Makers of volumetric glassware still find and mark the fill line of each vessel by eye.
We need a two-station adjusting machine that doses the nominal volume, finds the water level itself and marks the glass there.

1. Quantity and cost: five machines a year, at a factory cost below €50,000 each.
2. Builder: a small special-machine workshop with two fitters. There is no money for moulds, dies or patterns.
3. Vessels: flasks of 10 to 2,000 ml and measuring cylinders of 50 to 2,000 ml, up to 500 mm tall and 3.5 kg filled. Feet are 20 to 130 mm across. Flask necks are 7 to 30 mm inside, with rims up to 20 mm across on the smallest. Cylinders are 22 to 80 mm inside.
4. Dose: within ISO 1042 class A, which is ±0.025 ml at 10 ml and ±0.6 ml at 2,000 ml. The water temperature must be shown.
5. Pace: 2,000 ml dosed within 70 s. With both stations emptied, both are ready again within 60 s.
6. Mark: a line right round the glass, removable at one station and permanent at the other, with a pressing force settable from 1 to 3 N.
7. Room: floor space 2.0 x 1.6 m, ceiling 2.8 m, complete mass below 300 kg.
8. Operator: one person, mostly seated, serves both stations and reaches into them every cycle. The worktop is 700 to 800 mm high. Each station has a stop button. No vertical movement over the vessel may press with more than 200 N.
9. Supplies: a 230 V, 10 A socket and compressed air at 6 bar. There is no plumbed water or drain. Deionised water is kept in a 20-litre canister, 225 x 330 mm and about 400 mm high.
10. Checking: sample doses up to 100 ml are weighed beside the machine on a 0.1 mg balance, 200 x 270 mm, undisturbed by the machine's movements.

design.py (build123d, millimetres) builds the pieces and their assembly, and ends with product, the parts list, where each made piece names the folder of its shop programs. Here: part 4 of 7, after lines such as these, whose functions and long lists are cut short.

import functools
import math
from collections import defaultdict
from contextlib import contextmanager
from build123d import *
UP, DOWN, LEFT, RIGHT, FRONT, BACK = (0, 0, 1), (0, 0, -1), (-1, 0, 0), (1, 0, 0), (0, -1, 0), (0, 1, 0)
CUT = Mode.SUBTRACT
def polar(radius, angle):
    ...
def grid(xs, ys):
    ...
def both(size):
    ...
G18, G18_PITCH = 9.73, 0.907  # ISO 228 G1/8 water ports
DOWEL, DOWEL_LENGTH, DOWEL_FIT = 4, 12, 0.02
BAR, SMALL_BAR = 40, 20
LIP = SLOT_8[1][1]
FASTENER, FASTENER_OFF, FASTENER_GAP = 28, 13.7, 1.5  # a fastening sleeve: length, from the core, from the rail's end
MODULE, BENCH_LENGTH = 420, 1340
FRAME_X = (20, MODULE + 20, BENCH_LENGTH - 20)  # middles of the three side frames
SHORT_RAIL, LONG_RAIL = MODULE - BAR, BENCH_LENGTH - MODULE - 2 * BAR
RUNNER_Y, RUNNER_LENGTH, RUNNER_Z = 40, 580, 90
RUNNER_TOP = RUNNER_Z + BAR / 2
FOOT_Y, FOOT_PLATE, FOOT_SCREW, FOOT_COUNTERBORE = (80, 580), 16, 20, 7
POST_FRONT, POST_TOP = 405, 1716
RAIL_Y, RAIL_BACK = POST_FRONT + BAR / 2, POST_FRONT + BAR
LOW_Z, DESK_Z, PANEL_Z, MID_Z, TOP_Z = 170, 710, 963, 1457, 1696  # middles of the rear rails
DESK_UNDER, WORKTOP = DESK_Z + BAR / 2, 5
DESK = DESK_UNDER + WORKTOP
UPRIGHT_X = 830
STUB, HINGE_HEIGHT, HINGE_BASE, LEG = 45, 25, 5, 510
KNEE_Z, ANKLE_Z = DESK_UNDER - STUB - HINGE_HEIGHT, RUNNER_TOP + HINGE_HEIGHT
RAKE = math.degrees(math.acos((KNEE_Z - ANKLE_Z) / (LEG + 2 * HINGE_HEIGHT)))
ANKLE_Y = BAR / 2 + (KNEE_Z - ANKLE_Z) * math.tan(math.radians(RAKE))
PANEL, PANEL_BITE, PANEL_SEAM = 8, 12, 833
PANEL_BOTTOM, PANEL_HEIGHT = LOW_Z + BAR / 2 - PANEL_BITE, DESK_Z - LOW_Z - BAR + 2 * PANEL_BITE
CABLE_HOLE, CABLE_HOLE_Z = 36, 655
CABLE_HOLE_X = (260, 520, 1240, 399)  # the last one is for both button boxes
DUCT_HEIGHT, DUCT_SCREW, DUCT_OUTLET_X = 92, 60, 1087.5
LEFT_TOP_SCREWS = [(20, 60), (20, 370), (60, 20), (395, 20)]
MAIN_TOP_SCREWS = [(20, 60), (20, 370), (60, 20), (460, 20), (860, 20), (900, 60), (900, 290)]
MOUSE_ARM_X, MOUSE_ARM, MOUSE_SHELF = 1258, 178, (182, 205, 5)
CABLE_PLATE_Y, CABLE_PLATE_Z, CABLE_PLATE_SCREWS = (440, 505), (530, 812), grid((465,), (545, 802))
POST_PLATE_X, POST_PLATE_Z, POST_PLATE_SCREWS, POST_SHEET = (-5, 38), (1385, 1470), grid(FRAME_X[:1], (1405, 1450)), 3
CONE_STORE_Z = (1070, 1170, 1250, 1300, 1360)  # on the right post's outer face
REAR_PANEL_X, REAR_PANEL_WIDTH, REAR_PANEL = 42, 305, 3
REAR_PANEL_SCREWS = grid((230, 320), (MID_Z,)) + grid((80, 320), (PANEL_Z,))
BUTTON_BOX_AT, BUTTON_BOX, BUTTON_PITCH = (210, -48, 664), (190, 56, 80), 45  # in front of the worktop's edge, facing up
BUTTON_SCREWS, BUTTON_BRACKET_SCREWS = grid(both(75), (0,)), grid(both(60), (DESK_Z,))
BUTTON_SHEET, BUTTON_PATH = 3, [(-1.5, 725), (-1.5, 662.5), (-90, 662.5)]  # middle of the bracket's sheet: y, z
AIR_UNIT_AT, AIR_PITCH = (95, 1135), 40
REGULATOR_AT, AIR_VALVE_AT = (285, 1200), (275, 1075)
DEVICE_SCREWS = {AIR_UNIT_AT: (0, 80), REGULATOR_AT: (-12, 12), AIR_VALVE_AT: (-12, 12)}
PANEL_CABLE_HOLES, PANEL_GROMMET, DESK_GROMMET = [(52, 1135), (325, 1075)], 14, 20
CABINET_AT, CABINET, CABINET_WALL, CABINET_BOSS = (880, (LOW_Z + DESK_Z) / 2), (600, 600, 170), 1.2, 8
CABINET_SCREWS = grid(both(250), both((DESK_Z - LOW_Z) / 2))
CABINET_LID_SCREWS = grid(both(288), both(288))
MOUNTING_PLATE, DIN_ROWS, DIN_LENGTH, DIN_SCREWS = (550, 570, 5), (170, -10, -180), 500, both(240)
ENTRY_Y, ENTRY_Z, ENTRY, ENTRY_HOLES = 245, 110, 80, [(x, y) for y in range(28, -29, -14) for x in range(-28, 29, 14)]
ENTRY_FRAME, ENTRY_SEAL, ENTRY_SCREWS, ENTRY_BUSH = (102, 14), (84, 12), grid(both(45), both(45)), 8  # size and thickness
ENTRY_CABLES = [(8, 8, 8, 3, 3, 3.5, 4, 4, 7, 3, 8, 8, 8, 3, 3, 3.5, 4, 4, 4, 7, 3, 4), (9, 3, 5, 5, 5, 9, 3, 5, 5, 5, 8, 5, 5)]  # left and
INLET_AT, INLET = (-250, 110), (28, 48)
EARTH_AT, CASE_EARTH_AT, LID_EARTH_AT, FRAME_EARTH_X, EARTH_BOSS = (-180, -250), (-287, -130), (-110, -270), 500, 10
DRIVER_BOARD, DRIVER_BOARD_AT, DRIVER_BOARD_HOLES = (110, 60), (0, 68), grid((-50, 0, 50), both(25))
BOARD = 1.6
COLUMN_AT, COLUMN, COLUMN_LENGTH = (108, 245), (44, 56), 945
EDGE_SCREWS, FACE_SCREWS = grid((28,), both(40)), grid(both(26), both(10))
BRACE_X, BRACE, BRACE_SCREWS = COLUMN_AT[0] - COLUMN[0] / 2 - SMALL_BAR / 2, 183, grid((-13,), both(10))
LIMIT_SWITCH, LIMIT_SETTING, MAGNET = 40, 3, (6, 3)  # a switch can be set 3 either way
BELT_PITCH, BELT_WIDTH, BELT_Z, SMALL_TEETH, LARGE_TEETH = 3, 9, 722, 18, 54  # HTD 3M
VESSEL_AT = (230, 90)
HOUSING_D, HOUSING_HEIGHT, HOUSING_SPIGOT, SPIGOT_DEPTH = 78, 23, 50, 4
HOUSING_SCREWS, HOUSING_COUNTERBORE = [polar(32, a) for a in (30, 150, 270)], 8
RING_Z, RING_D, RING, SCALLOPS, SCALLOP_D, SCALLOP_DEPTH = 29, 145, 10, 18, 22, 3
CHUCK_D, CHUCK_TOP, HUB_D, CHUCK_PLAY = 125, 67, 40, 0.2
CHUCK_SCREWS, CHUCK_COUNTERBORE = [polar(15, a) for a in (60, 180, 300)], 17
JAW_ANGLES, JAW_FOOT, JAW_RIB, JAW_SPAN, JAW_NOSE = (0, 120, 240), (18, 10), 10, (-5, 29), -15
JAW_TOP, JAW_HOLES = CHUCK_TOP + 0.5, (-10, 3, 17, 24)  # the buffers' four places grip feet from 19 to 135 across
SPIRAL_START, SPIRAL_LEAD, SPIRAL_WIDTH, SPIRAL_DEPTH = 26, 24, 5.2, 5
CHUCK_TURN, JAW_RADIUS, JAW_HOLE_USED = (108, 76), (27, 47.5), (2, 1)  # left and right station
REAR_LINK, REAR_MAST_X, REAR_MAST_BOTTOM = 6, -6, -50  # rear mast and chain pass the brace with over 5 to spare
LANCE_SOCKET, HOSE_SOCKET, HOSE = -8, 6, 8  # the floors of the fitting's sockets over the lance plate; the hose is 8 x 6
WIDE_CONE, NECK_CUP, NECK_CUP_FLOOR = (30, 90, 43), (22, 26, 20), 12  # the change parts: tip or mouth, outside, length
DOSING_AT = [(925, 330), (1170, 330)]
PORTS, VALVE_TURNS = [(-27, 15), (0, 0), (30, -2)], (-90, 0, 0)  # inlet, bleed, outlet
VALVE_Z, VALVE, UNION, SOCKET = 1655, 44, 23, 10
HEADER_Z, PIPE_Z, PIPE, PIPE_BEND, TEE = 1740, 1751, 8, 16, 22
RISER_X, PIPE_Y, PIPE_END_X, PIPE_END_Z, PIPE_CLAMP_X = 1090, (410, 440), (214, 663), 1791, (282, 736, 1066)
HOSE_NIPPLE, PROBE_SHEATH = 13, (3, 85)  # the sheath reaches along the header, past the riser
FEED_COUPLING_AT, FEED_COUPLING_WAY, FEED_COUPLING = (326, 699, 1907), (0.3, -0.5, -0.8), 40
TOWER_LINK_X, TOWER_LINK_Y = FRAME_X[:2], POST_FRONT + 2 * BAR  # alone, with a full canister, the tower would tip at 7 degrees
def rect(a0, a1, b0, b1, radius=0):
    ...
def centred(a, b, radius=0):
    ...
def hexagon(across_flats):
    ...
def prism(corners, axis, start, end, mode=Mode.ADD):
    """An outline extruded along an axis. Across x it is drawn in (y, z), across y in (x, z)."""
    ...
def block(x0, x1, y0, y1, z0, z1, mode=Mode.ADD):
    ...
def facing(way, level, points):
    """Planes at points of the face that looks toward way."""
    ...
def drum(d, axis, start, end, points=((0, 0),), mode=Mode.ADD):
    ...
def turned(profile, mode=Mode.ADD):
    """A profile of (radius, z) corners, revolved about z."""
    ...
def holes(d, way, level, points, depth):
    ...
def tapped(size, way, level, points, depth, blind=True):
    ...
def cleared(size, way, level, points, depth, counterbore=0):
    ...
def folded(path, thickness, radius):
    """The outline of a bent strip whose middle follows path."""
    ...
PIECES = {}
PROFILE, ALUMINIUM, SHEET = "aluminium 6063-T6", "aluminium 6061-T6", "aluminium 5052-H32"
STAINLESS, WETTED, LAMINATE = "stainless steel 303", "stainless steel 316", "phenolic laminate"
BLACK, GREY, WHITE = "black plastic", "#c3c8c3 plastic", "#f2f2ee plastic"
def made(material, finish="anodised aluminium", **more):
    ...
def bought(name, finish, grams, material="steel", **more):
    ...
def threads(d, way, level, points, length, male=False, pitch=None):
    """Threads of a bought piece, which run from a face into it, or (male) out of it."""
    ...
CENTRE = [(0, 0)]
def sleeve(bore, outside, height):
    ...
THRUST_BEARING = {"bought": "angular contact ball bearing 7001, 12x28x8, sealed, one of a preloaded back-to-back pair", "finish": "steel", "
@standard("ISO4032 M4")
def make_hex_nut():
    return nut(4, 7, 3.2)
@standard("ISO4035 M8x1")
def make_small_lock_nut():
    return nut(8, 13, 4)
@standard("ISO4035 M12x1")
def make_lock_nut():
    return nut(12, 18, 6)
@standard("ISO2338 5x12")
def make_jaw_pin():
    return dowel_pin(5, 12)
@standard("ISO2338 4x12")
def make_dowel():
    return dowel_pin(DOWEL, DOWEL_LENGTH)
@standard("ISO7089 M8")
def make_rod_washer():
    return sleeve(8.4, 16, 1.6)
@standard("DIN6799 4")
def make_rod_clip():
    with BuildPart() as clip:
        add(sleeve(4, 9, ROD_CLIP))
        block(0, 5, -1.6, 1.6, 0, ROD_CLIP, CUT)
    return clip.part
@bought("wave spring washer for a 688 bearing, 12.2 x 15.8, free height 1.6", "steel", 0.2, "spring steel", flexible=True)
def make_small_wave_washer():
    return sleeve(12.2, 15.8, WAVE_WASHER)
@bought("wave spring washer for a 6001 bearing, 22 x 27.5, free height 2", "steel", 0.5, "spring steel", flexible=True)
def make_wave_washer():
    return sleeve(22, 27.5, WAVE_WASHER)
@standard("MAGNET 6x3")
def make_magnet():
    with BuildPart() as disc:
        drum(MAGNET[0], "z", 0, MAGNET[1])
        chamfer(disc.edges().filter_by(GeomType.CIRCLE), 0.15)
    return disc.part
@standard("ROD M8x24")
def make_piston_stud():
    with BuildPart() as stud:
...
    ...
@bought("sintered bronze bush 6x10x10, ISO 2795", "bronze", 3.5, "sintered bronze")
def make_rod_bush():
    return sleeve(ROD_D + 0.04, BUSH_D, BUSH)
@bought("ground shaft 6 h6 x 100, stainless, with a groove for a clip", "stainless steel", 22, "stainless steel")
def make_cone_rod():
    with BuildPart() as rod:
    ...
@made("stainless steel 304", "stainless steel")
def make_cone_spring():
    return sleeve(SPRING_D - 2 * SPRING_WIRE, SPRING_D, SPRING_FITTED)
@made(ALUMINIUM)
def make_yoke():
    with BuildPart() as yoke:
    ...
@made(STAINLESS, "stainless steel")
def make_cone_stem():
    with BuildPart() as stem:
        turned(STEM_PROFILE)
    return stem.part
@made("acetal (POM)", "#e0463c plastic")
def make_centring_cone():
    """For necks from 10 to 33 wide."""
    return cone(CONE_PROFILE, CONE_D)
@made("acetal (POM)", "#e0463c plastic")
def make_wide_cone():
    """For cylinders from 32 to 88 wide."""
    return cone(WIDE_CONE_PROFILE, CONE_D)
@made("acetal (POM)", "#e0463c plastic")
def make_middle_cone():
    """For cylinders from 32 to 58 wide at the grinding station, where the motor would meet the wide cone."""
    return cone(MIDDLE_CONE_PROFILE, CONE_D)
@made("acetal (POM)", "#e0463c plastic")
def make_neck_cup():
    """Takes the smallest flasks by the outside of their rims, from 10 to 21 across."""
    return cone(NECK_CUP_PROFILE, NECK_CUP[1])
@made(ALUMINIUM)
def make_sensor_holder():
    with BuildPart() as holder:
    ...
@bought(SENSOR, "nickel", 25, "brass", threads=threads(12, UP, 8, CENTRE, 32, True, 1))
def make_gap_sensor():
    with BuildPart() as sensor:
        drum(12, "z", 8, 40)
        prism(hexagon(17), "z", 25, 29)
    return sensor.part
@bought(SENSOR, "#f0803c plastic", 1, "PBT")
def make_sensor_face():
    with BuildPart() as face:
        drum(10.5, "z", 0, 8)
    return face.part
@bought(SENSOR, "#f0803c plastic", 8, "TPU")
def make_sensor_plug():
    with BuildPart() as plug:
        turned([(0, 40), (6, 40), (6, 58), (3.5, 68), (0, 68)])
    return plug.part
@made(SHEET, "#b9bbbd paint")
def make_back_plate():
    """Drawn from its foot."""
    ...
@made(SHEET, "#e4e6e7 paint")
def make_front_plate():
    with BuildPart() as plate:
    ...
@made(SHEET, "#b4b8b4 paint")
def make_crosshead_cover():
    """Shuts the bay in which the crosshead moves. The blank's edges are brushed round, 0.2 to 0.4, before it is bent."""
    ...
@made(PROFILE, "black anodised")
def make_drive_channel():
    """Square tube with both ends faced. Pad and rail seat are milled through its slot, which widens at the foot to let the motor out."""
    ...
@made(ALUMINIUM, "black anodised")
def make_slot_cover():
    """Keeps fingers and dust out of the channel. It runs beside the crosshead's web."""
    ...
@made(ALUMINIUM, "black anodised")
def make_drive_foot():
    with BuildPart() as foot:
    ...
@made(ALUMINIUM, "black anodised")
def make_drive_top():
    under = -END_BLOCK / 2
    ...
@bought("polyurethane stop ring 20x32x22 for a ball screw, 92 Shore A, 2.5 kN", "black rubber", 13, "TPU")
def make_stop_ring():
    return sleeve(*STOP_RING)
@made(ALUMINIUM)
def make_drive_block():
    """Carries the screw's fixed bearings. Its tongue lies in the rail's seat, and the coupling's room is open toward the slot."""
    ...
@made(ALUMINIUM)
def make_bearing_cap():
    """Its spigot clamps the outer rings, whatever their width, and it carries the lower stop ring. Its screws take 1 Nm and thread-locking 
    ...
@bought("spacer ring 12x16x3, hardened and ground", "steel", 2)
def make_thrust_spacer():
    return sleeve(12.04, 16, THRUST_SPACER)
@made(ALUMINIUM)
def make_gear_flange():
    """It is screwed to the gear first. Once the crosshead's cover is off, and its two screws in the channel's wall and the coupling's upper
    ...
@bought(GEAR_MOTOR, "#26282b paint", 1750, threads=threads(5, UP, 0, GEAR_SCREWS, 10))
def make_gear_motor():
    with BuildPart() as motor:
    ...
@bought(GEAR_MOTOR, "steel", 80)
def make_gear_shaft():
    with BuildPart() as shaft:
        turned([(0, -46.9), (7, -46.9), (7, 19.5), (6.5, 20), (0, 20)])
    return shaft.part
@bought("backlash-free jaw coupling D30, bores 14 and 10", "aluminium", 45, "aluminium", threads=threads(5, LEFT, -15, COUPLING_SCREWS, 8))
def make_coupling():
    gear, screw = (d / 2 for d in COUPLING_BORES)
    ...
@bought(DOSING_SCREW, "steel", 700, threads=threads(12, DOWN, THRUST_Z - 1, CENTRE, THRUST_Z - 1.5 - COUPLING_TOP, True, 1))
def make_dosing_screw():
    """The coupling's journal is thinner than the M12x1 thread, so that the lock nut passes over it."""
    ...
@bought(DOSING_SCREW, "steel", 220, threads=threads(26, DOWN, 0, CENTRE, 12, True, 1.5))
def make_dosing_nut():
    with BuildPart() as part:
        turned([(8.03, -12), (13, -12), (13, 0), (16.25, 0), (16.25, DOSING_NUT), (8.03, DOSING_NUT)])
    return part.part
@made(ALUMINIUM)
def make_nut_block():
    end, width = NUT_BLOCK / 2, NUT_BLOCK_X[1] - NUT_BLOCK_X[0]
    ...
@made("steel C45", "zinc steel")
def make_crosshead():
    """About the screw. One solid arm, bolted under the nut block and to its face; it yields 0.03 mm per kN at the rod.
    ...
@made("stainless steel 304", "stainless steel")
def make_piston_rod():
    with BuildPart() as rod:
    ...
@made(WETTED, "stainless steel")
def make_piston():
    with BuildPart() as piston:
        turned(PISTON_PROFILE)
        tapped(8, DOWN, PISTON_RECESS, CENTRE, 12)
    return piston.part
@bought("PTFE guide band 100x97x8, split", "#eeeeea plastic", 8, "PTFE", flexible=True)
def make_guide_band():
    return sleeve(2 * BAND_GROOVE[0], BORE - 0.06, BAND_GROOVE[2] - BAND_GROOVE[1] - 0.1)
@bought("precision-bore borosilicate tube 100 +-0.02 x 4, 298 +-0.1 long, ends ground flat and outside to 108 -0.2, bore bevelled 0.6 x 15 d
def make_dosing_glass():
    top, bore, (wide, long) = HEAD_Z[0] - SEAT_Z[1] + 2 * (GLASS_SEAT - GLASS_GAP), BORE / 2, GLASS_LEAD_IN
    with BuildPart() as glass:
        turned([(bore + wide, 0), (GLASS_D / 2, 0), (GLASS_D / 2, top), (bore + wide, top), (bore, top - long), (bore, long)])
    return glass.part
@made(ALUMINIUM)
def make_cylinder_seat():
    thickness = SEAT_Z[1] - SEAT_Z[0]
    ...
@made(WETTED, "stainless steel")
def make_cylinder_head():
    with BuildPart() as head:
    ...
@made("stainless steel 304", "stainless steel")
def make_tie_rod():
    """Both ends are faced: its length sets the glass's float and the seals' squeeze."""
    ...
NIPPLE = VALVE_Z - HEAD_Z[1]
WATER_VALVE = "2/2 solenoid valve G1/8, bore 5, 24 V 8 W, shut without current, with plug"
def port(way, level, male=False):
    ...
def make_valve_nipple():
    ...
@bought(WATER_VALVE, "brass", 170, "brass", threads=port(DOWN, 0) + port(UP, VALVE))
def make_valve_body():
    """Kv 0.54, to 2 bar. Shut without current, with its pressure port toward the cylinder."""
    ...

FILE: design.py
@bought(WATER_VALVE, "#26242c plastic", 130, "PA6")
def make_valve_coil():
    middle = VALVE / 2
    with BuildPart() as coil:
        prism(rect(-13, 13, 3, VALVE - 3, 2), "y", -22, -16)
        prism(rect(-14, 14, middle - 16, middle + 16, 4), "y", -56, -22)
        prism(rect(-10, 10, middle - 11, middle + 11, 3), "y", -80, -56)
        prism(rect(-13, 13, middle - 14, middle + 14, 2), "y", -62, -58)
        drum(18, "x", -15.5, -14, [(-45, middle)])
        prism(moved(hexagon(8), (-45, middle)), "x", -15.5, -14, CUT)  # the socket of the coil's screw
        prism(rect(-34, -25, middle - 10, middle + 10, 1), "x", -14, -13.5, CUT)  # the field for its rating plate
        prism(moved(hexagon(14), (0, middle)), "y", -86, -80)
        drum(11, "y", -92, -86, [(0, middle)])
    return coil.part


@bought("compression fitting 8 mm x G1/8, 316, with EPDM sealing ring", "stainless steel", 28, "stainless steel 316", threads=port(DOWN, 0, True))
def make_pipe_union():
    with BuildPart() as union:
        turned([(2.5, -7), (G18 / 2, -7), (G18 / 2, 0), (6, 0), (6, UNION), (PIPE / 2, UNION), (PIPE / 2, UNION - SOCKET), (2.5, UNION - SOCKET)])
        for bottom, top in ((0, 7), (UNION - 11, UNION)):
            prism(hexagon(15), "z", bottom, top)
        drum(5, "z", 0, UNION, mode=CUT)
        holes(PIPE, UP, UNION, CENTRE, SOCKET)
    return union.part


BLEED_FITTING, BLEED_TOP = "push-in fitting 6 mm x G1/8", 15


@bought(BLEED_FITTING, "nickel", 14, "brass", threads=port(DOWN, 0, True))
def make_bleed_fitting():
    with BuildPart() as fitting:
        turned([(2, -7), (G18 / 2, -7), (G18 / 2, 0), (6, 0), (6, BLEED_TOP), (3.1, BLEED_TOP), (3.1, 6), (2, 6)])
        prism(hexagon(13), "z", 0, 5)
        drum(4, "z", 0, 5, mode=CUT)
    return fitting.part


@bought(BLEED_FITTING, RELEASE_BLUE, 0.2, "POM")
def make_bleed_release_ring():
    return release_ring(6)


RELIEF_OUTLET = (46, 20.5)  # reach and height


@bought("flow-through relief valve with swivel ends G1/8, 316, opens at 1.8 bar, with 8 mm push-in outlet", "stainless steel", 85, "stainless steel 316", threads=port(DOWN, 0, True) + port(UP, NIPPLE, True))
def make_relief_valve():
    """Joins head and outlet valve. Its seat lies flush in the wall of the bore, which every dose flushes, so it holds no air. Drawn shut."""
    reach, level = RELIEF_OUTLET
    with BuildPart() as valve:
        add(make_valve_nipple())
        drum(14, "y", 4, reach, [(0, level)])
        prism(moved(hexagon(15), (0, level)), "y", 20, 28)
        holes(HOSE + 0.1, BACK, reach, [(0, level)], 14)
    return valve.part


@bought("hose nipple with crimp sleeve, 8x1 pipe to 8x6 hose, 316", "stainless steel", 5, "stainless steel 316")
def make_hose_nipple():
    """Its spigot goes into pipe and hose, and its sleeve is crimped on both."""
    outside, inside, end = PIPE / 2, PIPE / 2 - 1.02, HOSE_NIPPLE
    with BuildPart() as nipple:
        turned([(2.5, 1 - end), (inside, 1 - end), (inside, 0), (outside, 0), (outside, 1 - end), (outside + 0.5, 1 - end), (outside + 0.5, end), (outside, end), (outside, 1), (inside, 1), (inside, end), (2.5, end)])
    return nipple.part


@bought("hose coupling 10 mm with shut-off valve, polypropylene", "#d8362c plastic", 14, "PP")
def make_feed_coupling():
    half = FEED_COUPLING / 2
    with BuildPart() as coupling:
        turned([(4, -half), (8, -half), (8, -14), (10, -14), (10, -2), (8, -2), (8, 2), (10, 2), (10, 14), (8, 14), (8, half), (4, half)])
    return coupling.part


PIPE_FOOT = VALVE_Z + VALVE + UNION - SOCKET


@bought("standpipe tee 8 mm with compression ends, bore 6, 316", "stainless steel", 55, "stainless steel 316")
def make_pipe_tee():
    with BuildPart() as tee:
        drum(13, "x", -TEE, TEE)
        drum(PIPE, "z", PIPE_FOOT - HEADER_Z, 0)
        for start in (-TEE, TEE - 11):
            prism(hexagon(15), "x", start, start + 11)
        drum(PIPE - 2, "x", -TEE, TEE, mode=CUT)
        drum(PIPE - 2, "z", PIPE_FOOT - HEADER_Z, 0, mode=CUT)
        holes(PIPE, LEFT, -TEE, CENTRE, SOCKET)
        holes(PIPE, RIGHT, TEE, CENTRE, SOCKET)
    return tee.part


@bought("hose tail 10 mm with 8 mm compression end, 316", "stainless steel", 35, "stainless steel 316")
def make_hose_tail():
    with BuildPart() as tail:
        drum(12, "z", -SOCKET, 46)
        prism(hexagon(17), "z", -SOCKET, 8)
        drum(6, "z", -SOCKET, 46, mode=CUT)
        holes(PIPE, DOWN, -SOCKET, CENTRE, SOCKET)
    return tail.part


@bought("blanking plug 8 mm, 316", "stainless steel", 12, "stainless steel 316")
def make_pipe_plug():
    with BuildPart() as plug:
        drum(PIPE, "x", -SOCKET - 4, 0)
        prism(hexagon(13), "x", -SOCKET - 16, -SOCKET - 4)
    return plug.part


@bought("Pt100 probe, class A, 3 x 85 mm stainless sheath on an 8 mm neck", "stainless steel", 60, "stainless steel 316")
def make_temperature_probe():
    with BuildPart() as probe:
        drum(PROBE_SHEATH[0], "x", -PROBE_SHEATH[1], 0)
        drum(PIPE, "x", 0, 150)
        prism(hexagon(15), "x", 110, 122)
        drum(13, "x", 135, 168)
    return probe.part


INLET_X = [x + PORTS[0][0] for x, _ in DOSING_AT]
HEADER_Y, TEE_STOP = DOSING_AT[0][1] + PORTS[0][1], TEE - SOCKET


@made(WETTED, "stainless steel")
def make_long_header():
    return sleeve(PIPE - 2, PIPE, RISER_X - INLET_X[0] - 2 * TEE_STOP)


@made(WETTED, "stainless steel")
def make_short_header():
    return sleeve(PIPE - 2, PIPE, INLET_X[1] - RISER_X - 2 * TEE_STOP)


def pipe_path(station):
    """From the outlet valve: up, back, along the top rail, and up beside the station. The left unit's pipe lies in front, where the right station's chains clear it."""
    x, y = (a + b for a, b in zip(DOSING_AT[station], PORTS[2]))
    rise, back, run = PIPE_Z - PIPE_FOOT, PIPE_Y[station] - y, PIPE_END_X[station] - x
    return (x, y, PIPE_FOOT), [(0, 0, 0), (0, 0, rise), (0, back, rise), (run, back, rise), (run, back, PIPE_END_Z - PIPE_FOOT)]


def delivery_pipe(station):
    with BuildPart() as pipe:
        with BuildLine():
            FilletPolyline(*pipe_path(station)[1], radius=PIPE_BEND)
        with BuildSketch():
            Circle(PIPE / 2)
            Circle(PIPE / 2 - 1, mode=CUT)
        sweep()
    return pipe.part


@made(WETTED, "stainless steel")
def make_left_delivery_pipe():
    return delivery_pipe(0)


@made(WETTED, "stainless steel")
def make_right_delivery_pipe():
    return delivery_pipe(1)


CLAMP_BASE, CLAMP_CAP = PIPE_Z - POST_TOP, 10


def clamp_half(bottom, top):
    with BuildPart() as half:
        prism(centred(24, 46, 3), "z", bottom, top)
        drum(PIPE, "x", -12, 12, [(y - RAIL_Y, 0) for y in PIPE_Y], CUT)
        cleared(5, UP, top, CENTRE, top - bottom)
    return half.part


@bought("twin pipe clamp 8 mm, base", "#1f4a40 plastic", 25, "PP")
def make_clamp_base():
    return clamp_half(-CLAMP_BASE, 0)


@bought("twin pipe clamp 8 mm, cap", "#1f4a40 plastic", 8, "PP")
def make_clamp_cap():
    return clamp_half(0, CLAMP_CAP)


@bought("hand-held Pt100 thermometer with its cells", "#f0b830 plastic", 330, "ABS")
def make_thermometer():
    with BuildPart() as meter:
        prism(rect(-27, 27, 0, 135, 10), "y", -16, 16)
        for x, z in grid(both(11), (25, 42, 59)):
            block(x - 8, x + 8, -16, -15, z - 5, z + 5, CUT)
        block(-21, 21, -16, -15, 78, 120, CUT)
    return meter.part


# ================================================================ Rear panels; their devices are drawn from the panel's face
@made(SHEET, "#c9d0ca paint")
def make_rear_panel():
    corner = (-REAR_PANEL_X, -PANEL_Z)
    chains = [(COLUMN_AT[0] + x, MID_Z) for x in (REAR_MAST_X, EDGE_SCREWS[0][0])]
    with BuildPart() as panel:
        prism(rect(0, REAR_PANEL_WIDTH, -18, MID_Z - PANEL_Z + 18, 2), "y", 0, REAR_PANEL)
        cleared(5, FRONT, 0, moved(REAR_PANEL_SCREWS + chains, corner), REAR_PANEL)
        cleared(4, FRONT, 0, moved([(x + step, z) for (x, z), steps in DEVICE_SCREWS.items() for step in steps], corner), REAR_PANEL)
        holes(PANEL_GROMMET, FRONT, 0, moved(PANEL_CABLE_HOLES, corner), REAR_PANEL)
    return panel.part


def device_threads(at):
    return threads(4, BACK, 0, grid(DEVICE_SCREWS[at], (0,)), 8)


def device_holes(at):
    tapped(4, BACK, 0, grid(DEVICE_SCREWS[at], (0,)), 8)


BUTTONS = "control station with start, two-channel stop, reset and selector, 24 V"
AIR_UNIT = "air service unit G1/8: shut-off valve, filter and two regulators"
REGULATOR = "precision air regulator 5 to 200 kPa, relieving, with gauge and a check valve for reverse flow"


BUTTON_BASE, BUTTON_GLAND_Y = 12, -26


def button_case(mode):
    """Base and lid meet in a seam that arches over the gland."""
    width, depth, height = BUTTON_BOX
    with BuildPart() as base_room:
        block(-width, width, -BUTTON_BASE, 0, -height, height)
        drum(height - 4, "x", -width, width, [(-6, 0)])
    with BuildPart() as case:
        prism(centred(width, height, 8), "y", -depth, 0)
        fillet(case.edges().group_by(Axis.Y)[0], 2)
        add(base_room.part, mode=mode)
    return case.part


@bought(BUTTONS, "#2c2e30 plastic", 200, "PC", threads=threads(4, BACK, 0, BUTTON_SCREWS, 8))
def make_button_base():
    with BuildPart() as base:
        add(button_case(Mode.INTERSECT))
        tapped(4, BACK, 0, BUTTON_SCREWS, 8)
    return base.part


@bought(BUTTONS, "#d9dad6 plastic", 170, "PC")
def make_button_box():
    width, depth, height = BUTTON_BOX
    corners = grid(both(width / 2 - 10), both(height / 2 - 9))
    with BuildPart() as box:
        add(button_case(CUT))
        holes(7, FRONT, -depth, corners, 3)
        drum(5.5, "y", 1 - depth, 3 - depth, corners)
        drum(29, "y", -depth - 4, -depth, [(BUTTON_PITCH * (k - 1.5), 0) for k in range(4)])
    return box.part


def dome_gland():
    with BuildPart() as gland:
        prism(hexagon(26), "z", 0, 5)
        turned([(0, 5), (10, 5), (10, 8), (12, 8), (12, 28, 7), (0, 28)])
        prism(hexagon(24.5), "z", 8, 19)
    return gland.part


@bought(BUTTONS, "#d9dad6 plastic", 10, "PA6")
def make_button_gland():
    return dome_gland()


@made(SHEET, "#b4b8b4 paint")
def make_button_bracket():
    """Hangs on the front rail, and carries the button box on its back."""
    under = BUTTON_BOX_AT[2] - BUTTON_SHEET
    with BuildPart() as bracket:
        prism(folded(BUTTON_PATH, BUTTON_SHEET, BUTTON_SHEET), "x", *both(90))
        cleared(5, FRONT, -BUTTON_SHEET, BUTTON_BRACKET_SCREWS, BUTTON_SHEET)
        cleared(4, DOWN, under, moved(BUTTON_SCREWS, (0, BUTTON_BOX_AT[1])), BUTTON_SHEET)
    return bracket.part


def button(d, height):
    with BuildPart() as part:
        turned([(0, 0), (d / 2, 0), (d / 2, height, 3), (0, height)])
    return part.part


@bought(BUTTONS, "#20a040 plastic", 5, "PC")
def make_start_button():
    return button(23, 7)


@bought(BUTTONS, "#c02830 plastic", 8, "PC")
def make_stop_button():
    return button(27, 14)


@bought(BUTTONS, BLACK, 5, "PC")
def make_black_button():
    return button(23, 9)


@bought(BUTTONS, BLACK, 6, "PC")
def make_selector():
    with BuildPart() as knob:
        add(button(23, 6))
        prism(centred(6, 26, 2.5), "z", 2, 19)
    return knob.part


@bought(AIR_UNIT, "#d2d5d8 paint", 850, "aluminium", threads=device_threads(AIR_UNIT_AT))
def make_air_unit():
    with BuildPart() as unit:
        for k in range(3):
            prism(rect(k * AIR_PITCH - 19, k * AIR_PITCH + 19, -54, 0, 6), "z", -25, 25)
        block(-21, 2 * AIR_PITCH + 22, -46, -8, -18, 18)
        prism(rect(-17, 17, -46, -10, 4), "z", -112, -25)
        block(-4, 4, -46, -44, -96, -48, CUT)
        drum(24, "x", -24, -19, [(-27, 0)])
        for k in (1, 2):  # the regulators' square gauges
            prism(rect(k * AIR_PITCH - 15, k * AIR_PITCH + 15, -18, 14, 2), "y", -57, -54)
            holes(24, FRONT, -57, [(k * AIR_PITCH, -2)], 1)
            for d, bottom, top in ((26, -31, -25), (8, -70, -31), (11, -52, -40)):  # bottom cover, stem and its collar
                drum(d, "z", bottom, top, [(k * AIR_PITCH, -28)])
        device_holes(AIR_UNIT_AT)
    return unit.part


AIR_COLLAR = 8


def air_knob(radius, foot):
    with BuildPart() as knob:
        turned([(0, foot), (radius, foot), (radius - 1, 45, 3), (0, 45)])
        drum(4, "z", foot + 8, 45, [polar(radius + 0.4, a) for a in range(0, 360, 30)], CUT)  # grip flutes
    return knob.part


@bought(AIR_UNIT, BLACK, 3, "POM")
def make_air_collar():
    with BuildPart() as collar:
        drum(33, "z", 0, AIR_COLLAR)
    return collar.part


@bought(AIR_UNIT, BLACK, 4, "POM")
def make_shut_off_knob():
    with BuildPart() as knob:
        turned([(0, 0), (7, 0), (7, 6), (5, 6), (5, 13), (8, 13), (8, 27, 2), (0, 27)])
    return knob.part


@bought(AIR_UNIT, "#1a78d0 plastic", 1, "POM")
def make_bowl_latch():
    with BuildPart() as latch:
        prism(rect(8, 16, -46, -27, 1.5), "y", -49, -46)
    return latch.part


@bought(AIR_UNIT, "#1a78d0 plastic", 12, "POM")
def make_air_knob():
    return air_knob(18, AIR_COLLAR)


@bought(AIR_UNIT, "#1a78d0 plastic", 2, "POM")
def make_drain_screw():
    with BuildPart() as drain:
        turned([(0, 0), (6, 0), (6, -7), (3, -7), (3, -14), (0, -14)])
    return drain.part


@bought(REGULATOR, "#d2d5d8 paint", 320, "aluminium", threads=device_threads(REGULATOR_AT))
def make_pen_regulator():
    with BuildPart() as body:
        prism(rect(-21, 21, -52, 0, 5), "z", -25, 38)
        drum(12, "z", -78, -25, [(14, -40)])
        drum(12, "y", -62, -40, [(14, -72)])
        drum(40, "y", -82, -62, [(14, -72)])
        holes(35, FRONT, -82, [(14, -72)], 2)
        drum(5, "y", -81.5, -80, [(14, -72)])
        prism([(-1, -73), (21, -74), (21, -70)], "y", -81, -80)  # the gauge's hand
        device_holes(REGULATOR_AT)
    return body.part


@bought(REGULATOR, "#1a78d0 plastic", 12, "POM")
def make_regulator_knob():
    return air_knob(16, 0)


@bought("5/2 solenoid air valve M5, 24 V 1 W, spring return", "#26282b plastic", 90, "aluminium", threads=device_threads(AIR_VALVE_AT))
def make_air_valve():
    with BuildPart() as valve:
        prism(centred(60, 18, 2), "y", -28, 0)
        drum(9, "y", -40, -28, grid(both(8), (0,)))
        device_holes(AIR_VALVE_AT)
    return valve.part


@bought("air inlet: coupling plug NW 7.2 with two push-in outlets", "nickel", 70, "brass")
def make_air_inlet():
    with BuildPart() as inlet:
        prism(centred(40, 24, 3), "z", 0, 25)
        drum(12, "x", 20, 42, [(0, 12)])
        cleared(5, UP, 25, CENTRE, 25)
    return inlet.part


# ================================================================ Cabinet; drawn lying on its back
ENCLOSURE = "steel enclosure 600x600x170, IP54, with screwed lid"
ENTRY_BUSHES = moved(ENTRY_SCREWS, (ENTRY_Y, ENTRY_Z))
ENTRY_THREADS = [thread for way in (LEFT, RIGHT) for thread in threads(4, way, way[0] * CABINET[0] / 2, ENTRY_BUSHES, ENTRY_BUSH)]


@bought(ENCLOSURE, "#cfd2cd paint", 7300, threads=threads(5, UP, CABINET[2], CABINET_LID_SCREWS, 10) + threads(5, UP, CABINET_WALL + EARTH_BOSS, [CASE_EARTH_AT], EARTH_BOSS) + ENTRY_THREADS)
def make_cabinet():
    width, height, depth = CABINET
    with BuildPart() as case:
        prism(centred(width, height, 3), "z", 0, depth)
        prism(centred(width - 2 * CABINET_WALL, height - 2 * CABINET_WALL, 2), "z", CABINET_WALL, depth, CUT)
        drum(20, "z", CABINET_WALL, CABINET_BOSS, CABINET_SCREWS)
        cleared(5, UP, CABINET_BOSS, CABINET_SCREWS, CABINET_BOSS)
        drum(16, "z", CABINET_WALL, CABINET_WALL + EARTH_BOSS, [CASE_EARTH_AT])
        tapped(5, UP, CABINET_WALL + EARTH_BOSS, [CASE_EARTH_AT], EARTH_BOSS, False)
        for x, y in CABINET_LID_SCREWS:
            block(x - 11, x + 11, y - 11, y + 11, depth - 10, depth)
        tapped(5, UP, depth, CABINET_LID_SCREWS, 10, False)
        prism(moved(centred(ENTRY, ENTRY), (ENTRY_Y, ENTRY_Z)), "x", *both(width), CUT)
        for way in (LEFT, RIGHT):  # rivet nuts for the cable entries
            drum(7, "x", way[0] * (width / 2 - ENTRY_BUSH), way[0] * width / 2, ENTRY_BUSHES)
            tapped(4, way, way[0] * width / 2, ENTRY_BUSHES, ENTRY_BUSH, False)
        prism(moved(centred(*INLET), INLET_AT), "x", -width, 0, CUT)
    return case.part


@bought("lid for the steel enclosure 600x600, with gasket", "#cfd2cd paint", 3400, threads=threads(5, DOWN, -EARTH_BOSS, [LID_EARTH_AT], EARTH_BOSS))
def make_cabinet_lid():
    with BuildPart() as lid:
        prism(centred(*CABINET[:2], 3), "z", 0, CABINET_WALL)
        cleared(5, UP, CABINET_WALL, CABINET_LID_SCREWS, CABINET_WALL)
        drum(16, "z", -EARTH_BOSS, 0, [LID_EARTH_AT])
        tapped(5, DOWN, -EARTH_BOSS, [LID_EARTH_AT], EARTH_BOSS, False)
    return lid.part


@bought("cable entry frame for an 80x80 cut-out, screwed, IP54, with strain relief to EN 62444", BLACK, 60, "PA6")
def make_cable_entry():
    """Its four screws draw it down on the wall, and squeeze the insert round the cables."""
    (size, thickness), (seal, depth) = ENTRY_FRAME, ENTRY_SEAL
    with BuildPart() as entry:
        prism(centred(size, size, 6), "z", 0, thickness)
        prism(centred(seal, seal, 4), "z", 0, depth, CUT)
        prism(centred(ENTRY - 8, ENTRY - 8, 4), "z", 0, thickness, CUT)
        cleared(4, UP, thickness, ENTRY_SCREWS, thickness)
    return entry.part


def entry_insert(sizes):
    """Drawn squeezed, each hole stretched to its cable: free, it is a tenth thicker and its holes a tenth smaller. Spare places stay shut."""
    with BuildPart() as insert:
        prism(centred(ENTRY_SEAL[0], ENTRY_SEAL[0], 4), "z", 0, ENTRY_SEAL[1])
        for d, hole in zip(sizes, ENTRY_HOLES):
            holes(d, UP, ENTRY_SEAL[1], [hole], ENTRY_SEAL[1])
    return insert.part


@bought("clamping insert for a cable entry frame, with 22 grommets of 3 to 8 mm", "black rubber", 90, "rubber EPDM")
def make_left_entry_insert():
    return entry_insert(ENTRY_CABLES[0])


@bought("clamping insert for a cable entry frame, with 13 grommets of 3 to 9 mm", "black rubber", 90, "rubber EPDM")
def make_right_entry_insert():
    return entry_insert(ENTRY_CABLES[1])


@bought("mains inlet IEC 60320 C14 with fuse, 230 V 10 A, snap-in", BLACK, 25, "PA6")
def make_mains_inlet():
    half, wall = INLET[0] / 2 - 0.05, -CABINET_WALL - 0.05
    barb = [(half, 0), (half, wall), (half + 0.6, wall), (half, -7), (half, -24)]
    with BuildPart() as inlet:
        prism(barb + [(-x, z) for x, z in barb[::-1]], "y", *both(INLET[1] / 2 - 0.05))
        prism(centred(INLET[0] + 4, INLET[1] + 4, 2), "z", 0, 2)
        prism([(-8, -18), (8, -18), (8, 6), (2, 6), (-8, 0)], "z", -16, 2, CUT)
    return inlet.part


@made(SHEET, "aluminium")
def make_mounting_plate():
    thickness = MOUNTING_PLATE[2]
    with BuildPart() as plate:
        prism(centred(*MOUNTING_PLATE[:2], 3), "z", 0, thickness)
        cleared(5, UP, thickness, CABINET_SCREWS, thickness)
        tapped(4, UP, thickness, grid(DIN_SCREWS, DIN_ROWS), thickness, False)
        tapped(5, UP, thickness, [EARTH_AT], thickness, False)
        tapped(3, UP, thickness, moved(DRIVER_BOARD_HOLES, DRIVER_BOARD_AT), thickness, False)
    return plate.part


@bought("earth stud M5 with serrated lock washer, ring lug and nut", "brass", 9, "brass", threads=threads(5, DOWN, 0, CENTRE, 8.5, True))
def make_earth_stud():
    """The washer's teeth cut through paint and anodising."""
    with BuildPart() as stud:
        drum(5, "z", -8.5, 16)
        drum(14, "z", 0, 1)
        drum(9, "z", 5, 7)
        for bottom in (1, 7):
            prism(hexagon(8), "z", bottom, bottom + 4)
    return stud.part


@bought("top-hat rail 35x7.5, EN 60715, 500 long", "zinc steel", 170)
def make_din_rail():
    half = [(13.5, 0), (13.5, 6.5), (17.5, 6.5), (17.5, 7.5), (12.5, 7.5), (12.5, 1)]
    with BuildPart() as rail:
        prism(half + [(-y, z) for y, z in half[::-1]], "x", *both(DIN_LENGTH / 2))
        cleared(4, UP, 1, grid(DIN_SCREWS, (0,)), 1)
    return rail.part


def din_module(width, height, depth):
    """A case that clips on the 35 mm rail, with a step along its top and bottom."""
    with BuildPart() as case:
        prism([(-height / 2, 7.5), (height / 2, 7.5), (height / 2, depth - 15), (height / 2 - 12, depth - 15), (height / 2 - 12, depth), (12 - height / 2, depth), (12 - height / 2, depth - 15), (-height / 2, depth - 15)], "x", *both(width / 2))
        for side in both(1):
            prism([(side * y, z) for y, z in ((17.5, 7.5), (17.5, 6.5), (16.9, 6.5), (17.8, 4), (19, 4), (19, 7.5))], "x", *both(width / 2))
    return case.part


@bought("servo drive 48 V, 10 A, 20 A peak, with two-channel safe torque off and safe brake output", "#3a3d42 paint", 350, "aluminium")
def make_servo_drive():
    return din_module(40, 110, 95)


@bought("power supply 230 V to 48 V, 960 W, fused", "aluminium", 2400, "aluminium")
def make_motor_supply():
    return din_module(125, 124, 127)


@bought("power supply 230 V to 24 V, 240 W, fused", "aluminium", 1000, "aluminium")
def make_control_supply():
    return din_module(63, 125, 115)


@bought("circuit breaker with RCD, 230 V 10 A 30 mA", "#d9dad6 plastic", 220, "PA6")
def make_breaker():
    return din_module(36, 86, 75)


@bought("contactor, two poles, 230 V 16 A, coil 24 V, with mirror contact", "#8d9094 plastic", 320, "PA6")
def make_contactor():
    return din_module(45, 80, 90)


@bought("two-channel safety relay, 24 V, six safe contacts of 6 A, with feedback loop, monitored reset and signal contact", "#f0c020 plastic", 320, "PA6")
def make_safety_relay():
    return din_module(45, 100, 115)


@bought("coupling relay, contact 24 V 6 A, coil 24 V", "#8d9094 plastic", 60, "PA6")
def make_grinder_relay():
    return din_module(18, 80, 75)


@bought("two-pole fuse terminal with a 2 A slow 5x20 fuse and a return link, 24 V", "#8d9094 plastic", 30, "PA6")
def make_grinder_fuse():
    return din_module(14, 72, 60)


@bought("two-pole fuse terminal with a 4 A slow 5x20 fuse and a return link, 24 V", "#8d9094 plastic", 30, "PA6")
def make_computer_fuse():
    return din_module(14, 72, 60)


@bought("motion controller, 8 axes, with 32 inputs and 16 outputs, 24 V", "#8d9094 plastic", 650, "PC")
def make_motion_controller():
    return din_module(160, 90, 75)


@bought("terminal strip with earth terminals, 24 ways", "#8d9094 plastic", 240, "PA6")
def make_terminal_strip():
    return din_module(125, 56, 48)


@bought("spacer stud M3x8, male and female", "nickel", 2, "brass", threads=threads(3, DOWN, 0, CENTRE, 5, True) + threads(3, UP, 8, CENTRE, 6))
def make_board_spacer():
    with BuildPart() as spacer:
        prism(hexagon(5.5), "z", 0, 8)
        drum(3, "z", -5, 0)
        tapped(3, UP, 8, CENTRE, 6, False)
    return spacer.part


@made("FR4", "green")
def make_driver_board():
    with BuildPart() as board:
        prism(centred(*DRIVER_BOARD, 2), "z", 0, BOARD)
        holes(3.2, UP, BOARD, DRIVER_BOARD_HOLES, BOARD)
    return board.part


# ================================================================ Putting it together
spots, bodies = defaultdict(list), defaultdict(list, frame=[])
order, joins, joints, stops, couples, followers, drives, springs, slings, tools = ([] for _ in range(10))
steps, movers, groups = [order], ["frame"], []
STANDARDS = {"Cap": "ISO4762", "Button": "ISO7380", "Sunk": "ISO10642", "Set": "ISO4026"}
FLIP = Rot(180, 0, 0)


def along_x(x, y, z):
    return Location(Plane((x, y, z), x_dir=BACK, z_dir=RIGHT))

def along_y(x, y, z):
    return Location(Plane((x, y, z), x_dir=LEFT, z_dir=BACK))


def pointing(way, x, y, z):
    return Location(Plane((x, y, z), z_dir=way))


def point(at, x=0, y=0, z=0):
    return [round(v, 3) for v in (at * Pos(x, y, z)).position]


def heading(at, way):
    return [round(v, 5) for v in (at * Pos(*way)).position - at.position]


def place(name, at, body=None):
    spots[name].append(at)
    copy = f"{name}-{len(spots[name])}"
    bodies[body or movers[-1]].append(copy)
    return copy


def step(copies, way=UP, travel=60, **how):
    steps[-1].append({"put": copies, **({"from": list(way), "travel": travel} if way else {}), **how})
    return copies


def put(name, at, way=UP, travel=60, **how):
    return step([place(name, at)], way, travel, **how)[0]


def join(copy, other, kind):
    joins.append([copy, other, kind])


@contextmanager
def aside(name, way=UP, travel=60, **how):
    """What is put inside is built on its own, then brought in as one."""
    groups.append(name)
    name = f"{name} {groups.count(name)}"
    steps.append([])
    yield
    own = steps.pop()
    steps[-1].append({"group": name, "steps": own})
    step([f"@{name}"], way, travel, **how)


@contextmanager
def moving(body):
    movers.append(body)
    yield
    movers.pop()

def screws(kind, d, length, at, way, level, points, travel=0, **how):
    """Screws on the face of at that looks toward way."""
    name = f"{kind} screw M{d}x{length}"
    PIECES[name] = {"bought": f"{STANDARDS[kind]} M{d}x{length}", "finish": "zinc steel"}
    return step([place(name, at * Location(p)) for p in facing(way, level, points)], not how and heading(at, way), travel or length + 5, **how)


def hammer_nuts(at, way, level, points, run):
    """Dropped into a slot that runs along run, and turned a quarter."""
    for plane in facing(way, level, points):
        seat_at = at * Location(Plane(plane.origin, x_dir=run, z_dir=way))
        put("Hammer nut", seat_at, heading(at, way), 15, turn={"at": point(seat_at), "axis": heading(at, way), "angle": 90})


def slot_nut(at, way, travel):
    put("Slot nut", at * Rot(0, 0, 90), way, travel)


def bearing(code, at, inner_body, way, housing=None, shaft=None, travel=20):
    """The outer ring is pressed into housing, unless it floats, and the inner one on shaft if that is there already."""
    for ring, grams in (("inner", 8), ("outer", 15)):
        PIECES[f"Bearing {code} {ring} ring"] = {**THRUST_BEARING, "grams": grams} if code == "7001" else {"bought": f"BEARING {code}"}
    inner, outer = step([place(f"Bearing {code} inner ring", at, inner_body), place(f"Bearing {code} outer ring", at)], way, travel)
    if housing:
        join(outer, housing, "press")
    if shaft:
        join(inner, shaft, "press")
    return inner


def dowels(host, at, way, level, points):
    for plane in facing(way, level, points):
        join(put("Dowel", at * Location(plane) * Pos(0, 0, -DOWEL_LENGTH / 2), heading(at, way), 12), host, "press")


def length_of(name):
    return globals()["make_" + name.lower().replace(" ", "_")]().bounding_box().max.Z


@contextmanager
def rail(name, at, ends, way=UP, travel=60, cores=CENTRE):
    """A profile with button screws in its ends, whose heads slide along its neighbours' slots."""
    with aside(name.lower(), way, travel):
        copy = put(name, at)
        yield copy
        if "start" in ends:
            screws("Button", 8, 20, at, DOWN, -LIP, cores)
        if "end" in ends:
            screws("Button", 8, 20, at, UP, length_of(name) + LIP, cores)


def plain_rail(*given, **more):
    with rail(*given, **more) as copy:
        return copy


def cap(name, bar, at, end=True):
    seat_at = at * (Pos(0, 0, length_of(bar.rpartition("-")[0])) if end else FLIP)
    join(put(name, seat_at, heading(seat_at, UP), 12), bar, "press")


def foot(x, y):
    step([place("Foot pad", Pos(x, y, 0)), place("Foot stem", Pos(x, y, 0))], DOWN, 35)


def foot_plate(x, y, z):
    put("Foot plate", Pos(x, y, z), DOWN, 20)
    screws("Button", 8, 20, Pos(x, y, z), DOWN, FOOT_COUNTERBORE - FOOT_PLATE, grid((0,), both(FOOT_SCREW)))
    foot(x, y)


def limit_switch(at):
    put("Limit switch", at, heading(at, FRONT), 15)
    screws("Button", 3, 8, at, FRONT, -1.5, CENTRE)


def magnet(host, at, way, level, spot_on_face):
    seat_at = at * Location(facing(way, level, [spot_on_face])[0]) * Pos(0, 0, -MAGNET[1])
    join(put("Magnet", seat_at, heading(at, way), 6), host, "glue")


def joint(name, kind, on, at, axis=UP, **more):
    joints.append({"name": name, "type": kind, "on": on, "moves": name, "at": at, "axis": list(axis), **more})


def stop(name, at, one, other):
    stops.append({"joint": name, "at": at, "between": [one, other]})


ORIGIN = Location()


# ---------------------------------------------------------------- Bench
def build_brace(station):
    at = along_y(station * MODULE + BRACE_X, POST_FRONT - BRACE, MID_Z)
    with rail("Brace", at, "end", LEFT) as brace:
        cap("Brace cap", brace, at, False)


def add_on_rail(name, y, z, travel, side=-1, braced=False):
    """The add-on station's rails meet a post whose other side is taken, so their right ends have fastening sets."""
    end = Location(Plane((MODULE, y, z + side * FASTENER_OFF), x_dir=UP, z_dir=LEFT))
    with rail(name, along_x(BAR, y, z), "start", UP, travel):
        put("Fastener sleeve", end * Pos(0, 0, FASTENER_GAP), RIGHT, 40)
        put("Fastener screw", end * Pos(0, 0, FASTENER_GAP + FASTENER), None, path=[[-45, 0, 0], [0, 0, 20 * side]])
        put("Fastener nut", end, RIGHT, 15)
        if braced:
            build_brace(0)


def build_bench():
    posts, runners, right = [], [], MODULE + BAR
    above = lambda z: POST_TOP - z + 50
    for x in FRAME_X:
        with aside("side frame", UP):
            runner_at = along_y(x, RUNNER_Y, RUNNER_Z)
            runners.append(put("Runner", runner_at))
            with rail("Post", Pos(x, POST_FRONT + BAR, RUNNER_TOP), "start", BACK, 240, grid((0,), both(BAR / 2))) as post:
                posts.append(post)
            for y, way in zip(FOOT_Y, (FRONT, BACK)):
                for offset in both(FOOT_SCREW)[:: way[1]]:
                    slot_nut(Pos(x, y + offset, RUNNER_Z - BAR / 2) * FLIP, way, 80)
                foot_plate(x, y, RUNNER_Z - BAR / 2)
            cap("End cap", runners[-1], runner_at)
    for x in TOWER_LINK_X:
        plain_rail("Tower link", along_y(x, TOWER_LINK_Y, LOW_Z), "start", UP, above(LOW_Z))
    plain_rail("Long rail", along_x(right, RAIL_Y, LOW_Z), "start end", UP, above(LOW_Z))
    add_on_rail("Short rail", RAIL_Y, LOW_Z, above(LOW_Z))
    for side, x in zip(("Left", "Middle", "Right"), KNEE_PANEL_X):
        put(f"{side} knee panel", Pos(x, RAIL_Y + PANEL / 2, PANEL_BOTTOM) * Rot(90, 0, 0), UP, above(LOW_Z))
    for side, x in zip(("Left", "Middle", "Right", "Left"), CABLE_HOLE_X):
        join(put("Knee grommet", along_y(x, RAIL_Y + PANEL / 2, CABLE_HOLE_Z), BACK, 15), f"{side} knee panel-1", "snap")
    plain_rail("Long rail", along_x(right, RAIL_Y, DESK_Z), "start end", UP, above(DESK_Z))
    add_on_rail("Short rail", RAIL_Y, DESK_Z, above(DESK_Z), 1)
    for x, runner, runner_at in zip(FRAME_X, runners, spots["Runner"]):
        if x != FRAME_X[1]:
            put("Side panel", along_x(x - PANEL / 2, POST_FRONT, RUNNER_TOP), FRONT, 420)
        slot_nut(Pos(x, ANKLE_Y, RUNNER_TOP), FRONT, 200)
        cap("End cap", runner, runner_at, False)
        plain_rail("Side rail", along_y(x, BAR, DESK_Z), "start end", UP, above(DESK_Z))
        put("Corner stub", Pos(x, BAR / 2, DESK_UNDER - STUB))
    with rail("Front rail", along_x(right, BAR / 2, DESK_Z), "start end"):
        arm_at = Location(Plane((MOUSE_ARM_X, -MOUSE_ARM, DESK_Z), x_dir=UP, z_dir=BACK))
        with rail("Mouse arm", arm_at, "end", RIGHT, 80, grid((0,), both(10))) as arm:
            cap("Arm cap", arm, arm_at, False)
    add_on_rail("Short rail", BAR / 2, DESK_Z, 60)
    for x in FRAME_X:
        knee, ankle = Pos(x, BAR / 2, DESK_UNDER - STUB) * FLIP, Pos(x, ANKLE_Y, RUNNER_TOP)
        for at, length in ((knee, 20), (ankle, 16)):
            put("Outer hinge", at, FRONT)
            screws("Button", 8, length, at, UP, HINGE_BASE, CENTRE)
        leg = Pos(x, ANKLE_Y, ANKLE_Z) * Rot(RAKE, 0, 0) * Pos(0, 0, HINGE_HEIGHT)
        with aside("leg", FRONT, 260):
            put("Raked leg", leg)
            for at in (leg * FLIP, leg * Pos(0, 0, LEG)):
                put("Inner hinge", at, heading(at, UP), 30)
                screws("Button", 8, 20, at, UP, HINGE_BASE, CENTRE)
        for at in (knee, ankle):
            screws("Sunk", 6, 40, at, LEFT, -BAR / 2, [(0, HINGE_HEIGHT)])
    for station, (top, points, size, length) in enumerate((("Left", LEFT_TOP_SCREWS, "Short", SHORT_RAIL), ("Main", MAIN_TOP_SCREWS, "Long", LONG_RAIL))):
        at = Pos(station * MODULE, 0, DESK_UNDER)
        for p in points + duct_screws(length):
            hammer_nuts(at, UP, 0, [p], RIGHT if p[1] in (BAR / 2, RAIL_Y) else BACK)
        put(f"{top} worktop", at)
        screws("Sunk", 5, 16, at, UP, WORKTOP, points)
        put(f"{size} duct", at * Pos(BAR, RAIL_Y, WORKTOP))
        screws("Button", 5, 16, at, UP, WORKTOP + 2, duct_screws(length))
        put(f"{size} duct lid", at * Pos(BAR, RAIL_Y, WORKTOP + DUCT_HEIGHT - 2))
    with aside("upper frame", UP, above(PANEL_Z)):
        plain_rail("Long brace rail", along_x(right, RAIL_Y, PANEL_Z), "start end")
        with aside("braced rail", LEFT, 900):
            put("Long brace rail", along_x(right, RAIL_Y, MID_Z))
            build_brace(1)
            plain_rail("Upright", Pos(UPRIGHT_X, RAIL_Y, PANEL_Z + BAR / 2), "start end", RIGHT, 500)
        screws("Button", 8, 20, along_x(right, RAIL_Y, MID_Z), DOWN, -LIP, CENTRE)
        screws("Button", 8, 20, along_x(right, RAIL_Y, MID_Z), UP, LONG_RAIL + LIP, CENTRE)
    add_on_rail("Short rail", RAIL_Y, PANEL_Z, above(PANEL_Z))
    add_on_rail("Short brace rail", RAIL_Y, MID_Z, above(MID_Z), braced=True)
    plain_rail("Long rail", along_x(right, RAIL_Y, TOP_Z), "start end")
    add_on_rail("Short rail", RAIL_Y, TOP_Z, 60)
    for post, at in zip(posts, spots["Post"]):
        cap("Post cap", post, at)


def build_rear_panel(station):
    at = Pos(station * MODULE, RAIL_BACK, 0)
    chains = [(COLUMN_AT[0] + x, MID_Z) for x in (REAR_MAST_X, EDGE_SCREWS[0][0])]
    device = lambda where: at * Pos(where[0], 0, where[1])
    hammer_nuts(at, BACK, 0, REAR_PANEL_SCREWS + chains, RIGHT)
    with aside("rear panel", BACK, 150):
        panel = put("Rear panel", at * Pos(REAR_PANEL_X, 0, PANEL_Z))
        for x, z in PANEL_CABLE_HOLES:
            join(put("Panel grommet", at * pointing(FRONT, x, 0, z), FRONT, 10), panel, "snap")
        air, regulator = device(AIR_UNIT_AT), device(REGULATOR_AT)
        knobs = [place(name, air * Pos(k * AIR_PITCH, -28, 25)) for name, k in (("Shut off knob", 0), *grid(("Air collar", "Air knob"), (1, 2)))]
        step([place("Air unit", air), place("Bowl latch", air), place("Drain screw", air * Pos(0, -28, -112)), *knobs], FRONT)
        step([place("Pen regulator", regulator), place("Regulator knob", regulator * Pos(0, -28, 38))], FRONT)
        put("Air valve", device(AIR_VALVE_AT), FRONT)
        screws("Button", 4, 10, at, BACK, REAR_PANEL, [(x + offset, z) for (x, z), offsets in DEVICE_SCREWS.items() for offset in offsets])
    screws("Button", 5, 12, at, BACK, REAR_PANEL, REAR_PANEL_SCREWS)


def build_buttons(station):
    """The two boxes' glands face each other, and both cables go back between the stations."""
    front, way = Pos(station * MODULE + BUTTON_BOX_AT[0], 0, 0), (RIGHT, LEFT)[station]
    hammer_nuts(front, FRONT, 0, BUTTON_BRACKET_SCREWS, RIGHT)
    put("Button bracket", front, FRONT)
    screws("Button", 5, 12, front, FRONT, -BUTTON_SHEET, BUTTON_BRACKET_SCREWS)
    box = front * Pos(0, *BUTTON_BOX_AT[1:]) * Rot(-90, 0, 0)
    buttons = [place(name, box * pointing(FRONT, BUTTON_PITCH * (k - 1.5), -BUTTON_BOX[1] - 4, 0)) for k, name in enumerate(("Start button", "Black button", "Stop button", "Selector"))]
    gland = place("Button gland", box * pointing(way, way[0] * BUTTON_BOX[0] / 2, BUTTON_GLAND_Y, 0))
    step([place("Button base", box), place("Button box", box), gland, *buttons], UP)
    screws("Button", 4, 10, front, DOWN, BUTTON_BOX_AT[2] - BUTTON_SHEET, moved(BUTTON_SCREWS, (0, BUTTON_BOX_AT[1])))


def build_post_fittings():
    for name, at, way, points in (("Cable plate", ORIGIN, LEFT, CABLE_PLATE_SCREWS), ("Post plate", Pos(0, POST_FRONT + 2 * BAR, 0), BACK, POST_PLATE_SCREWS)):
        hammer_nuts(at, way, 0, points, UP)
        put(name, at, way, 20)
        screws("Button", 5, 12, at, way, sum(way) * POST_SHEET, points)
    # Each station's change parts are kept on the right post
    y = RAIL_BACK + BAR / 2
    for z, (name, floor, length) in zip(CONE_STORE_Z, 2 * [("Wide cone", WIDE_CONE[2], 50)] + 2 * [("Neck cup", NECK_CUP_FLOOR, 20)] + [("Middle cone", WIDE_CONE[2], 50)]):
        seat_at = pointing(LEFT, BENCH_LENGTH, y, z)
        hammer_nuts(ORIGIN, RIGHT, BENCH_LENGTH, [(y, z)], UP)
        put(name, seat_at, RIGHT, 20)
        screws("Cap", 5, length, ORIGIN, RIGHT, BENCH_LENGTH + floor, [(y, z)])


# ---------------------------------------------------------------- Station
LOADING = {f"{side} {slide}": rise for side in ("left", "right") for slide, rise in (("centring", 350), ("camera", 330))}  # all slides clear of the vessels


def build_chuck(station, side):
    at = Pos(station * MODULE + VESSEL_AT[0], VESSEL_AT[1], DESK)
    chuck, ring = f"{side} chuck", f"{side} scroll"
    turned_at = at * Rot(0, 0, CHUCK_TURN[station])
    housing = put("Spindle housing", at)
    upper = bearing("6804", at * Pos(0, 0, HOUSING_HEIGHT - 7), chuck, UP, housing)
    screws("Cap", 5, 20, at, UP, HOUSING_HEIGHT - HOUSING_COUNTERBORE, HOUSING_SCREWS)
    # A tube through the empty lower seat backs the upper inner ring while the spindle is pressed in. The lower bearing follows
    # under a sleeve that bears on both its rings, with the spindle's flange backed, so that no force passes through the balls.
    with moving(chuck):
        spindle = put("Spindle", turned_at, UP, 80)
    join(upper, spindle, "press")
    bearing("6804", at * Pos(0, 0, -SPIGOT_DEPTH), chuck, DOWN, housing, spindle, 50)
    with moving(chuck):
        pulley_at = at * Pos(0, 0, BELT_Z - DESK) * Rot(0, 0, -90)
        wheel = put("Large pulley", pulley_at, DOWN, 40)
        put("Lock nut", at * Pos(0, 0, SPINDLE_NUT - 6), DOWN, 15)
        screws("Set", 4, 6, pulley_at, RIGHT, 7.49 + 6, [(0, -11)])
    wound = (JAW_RADIUS[station] - SPIRAL_START) / SPIRAL_LEAD * 360
    with aside("chuck"):
        with moving(chuck):
            body = put("Chuck body", turned_at)
            drag = put("Drag ring", turned_at * Pos(0, 0, sum(DRAG_GROOVE[1:]) / 2), None, in_place="opened")
        pins = []
        for k, angle in enumerate(JAW_ANGLES):
            jaw_at = turned_at * Rot(0, 0, angle) * Pos(JAW_RADIUS[station], 0, JAW_Z)
            with moving(f"{side} jaw {k + 1}"), aside("jaw", heading(jaw_at, RIGHT)):
                jaw = put("Jaw", jaw_at)
                pins.append(put("Jaw pin", jaw_at * Pos(0, 0, JAW_PIN_DEPTH - 12), DOWN, 15))
                join(pins[-1], jaw, "press")
                put("Grip buffer", jaw_at * Pos(JAW_HOLES[JAW_HOLE_USED[station]], 0, JAW_HEIGHT), UP, 10)
            joint(f"{side} jaw {k + 1}", "slide", chuck, point(jaw_at), heading(jaw_at, RIGHT), range=[SPIRAL_START - JAW_RADIUS[station], SPIRAL_START + SPIRAL_LEAD - JAW_RADIUS[station]])
        with moving(ring):
            scroll = put("Scroll ring", turned_at * Pos(0, 0, RING_Z) * Rot(0, 0, -wound), DOWN, 20)
    with moving(chuck):
        screws("Cap", 4, 25, turned_at, UP, CHUCK_TOP - CHUCK_COUNTERBORE, CHUCK_SCREWS)
    joints.insert(0, {"name": chuck, "type": "hinge", "on": "frame", "moves": chuck, "at": point(at), "axis": list(UP)})
    joint(ring, "hinge", chuck, point(at, z=RING_Z), range=[wound - 360, wound], holds_by=[drag, scroll], after=LOADING)
    followers.extend({"joint": f"{side} jaw {k + 1}", "between": [pin, scroll], "pushed": True} for k, pin in enumerate(pins))
    return wheel
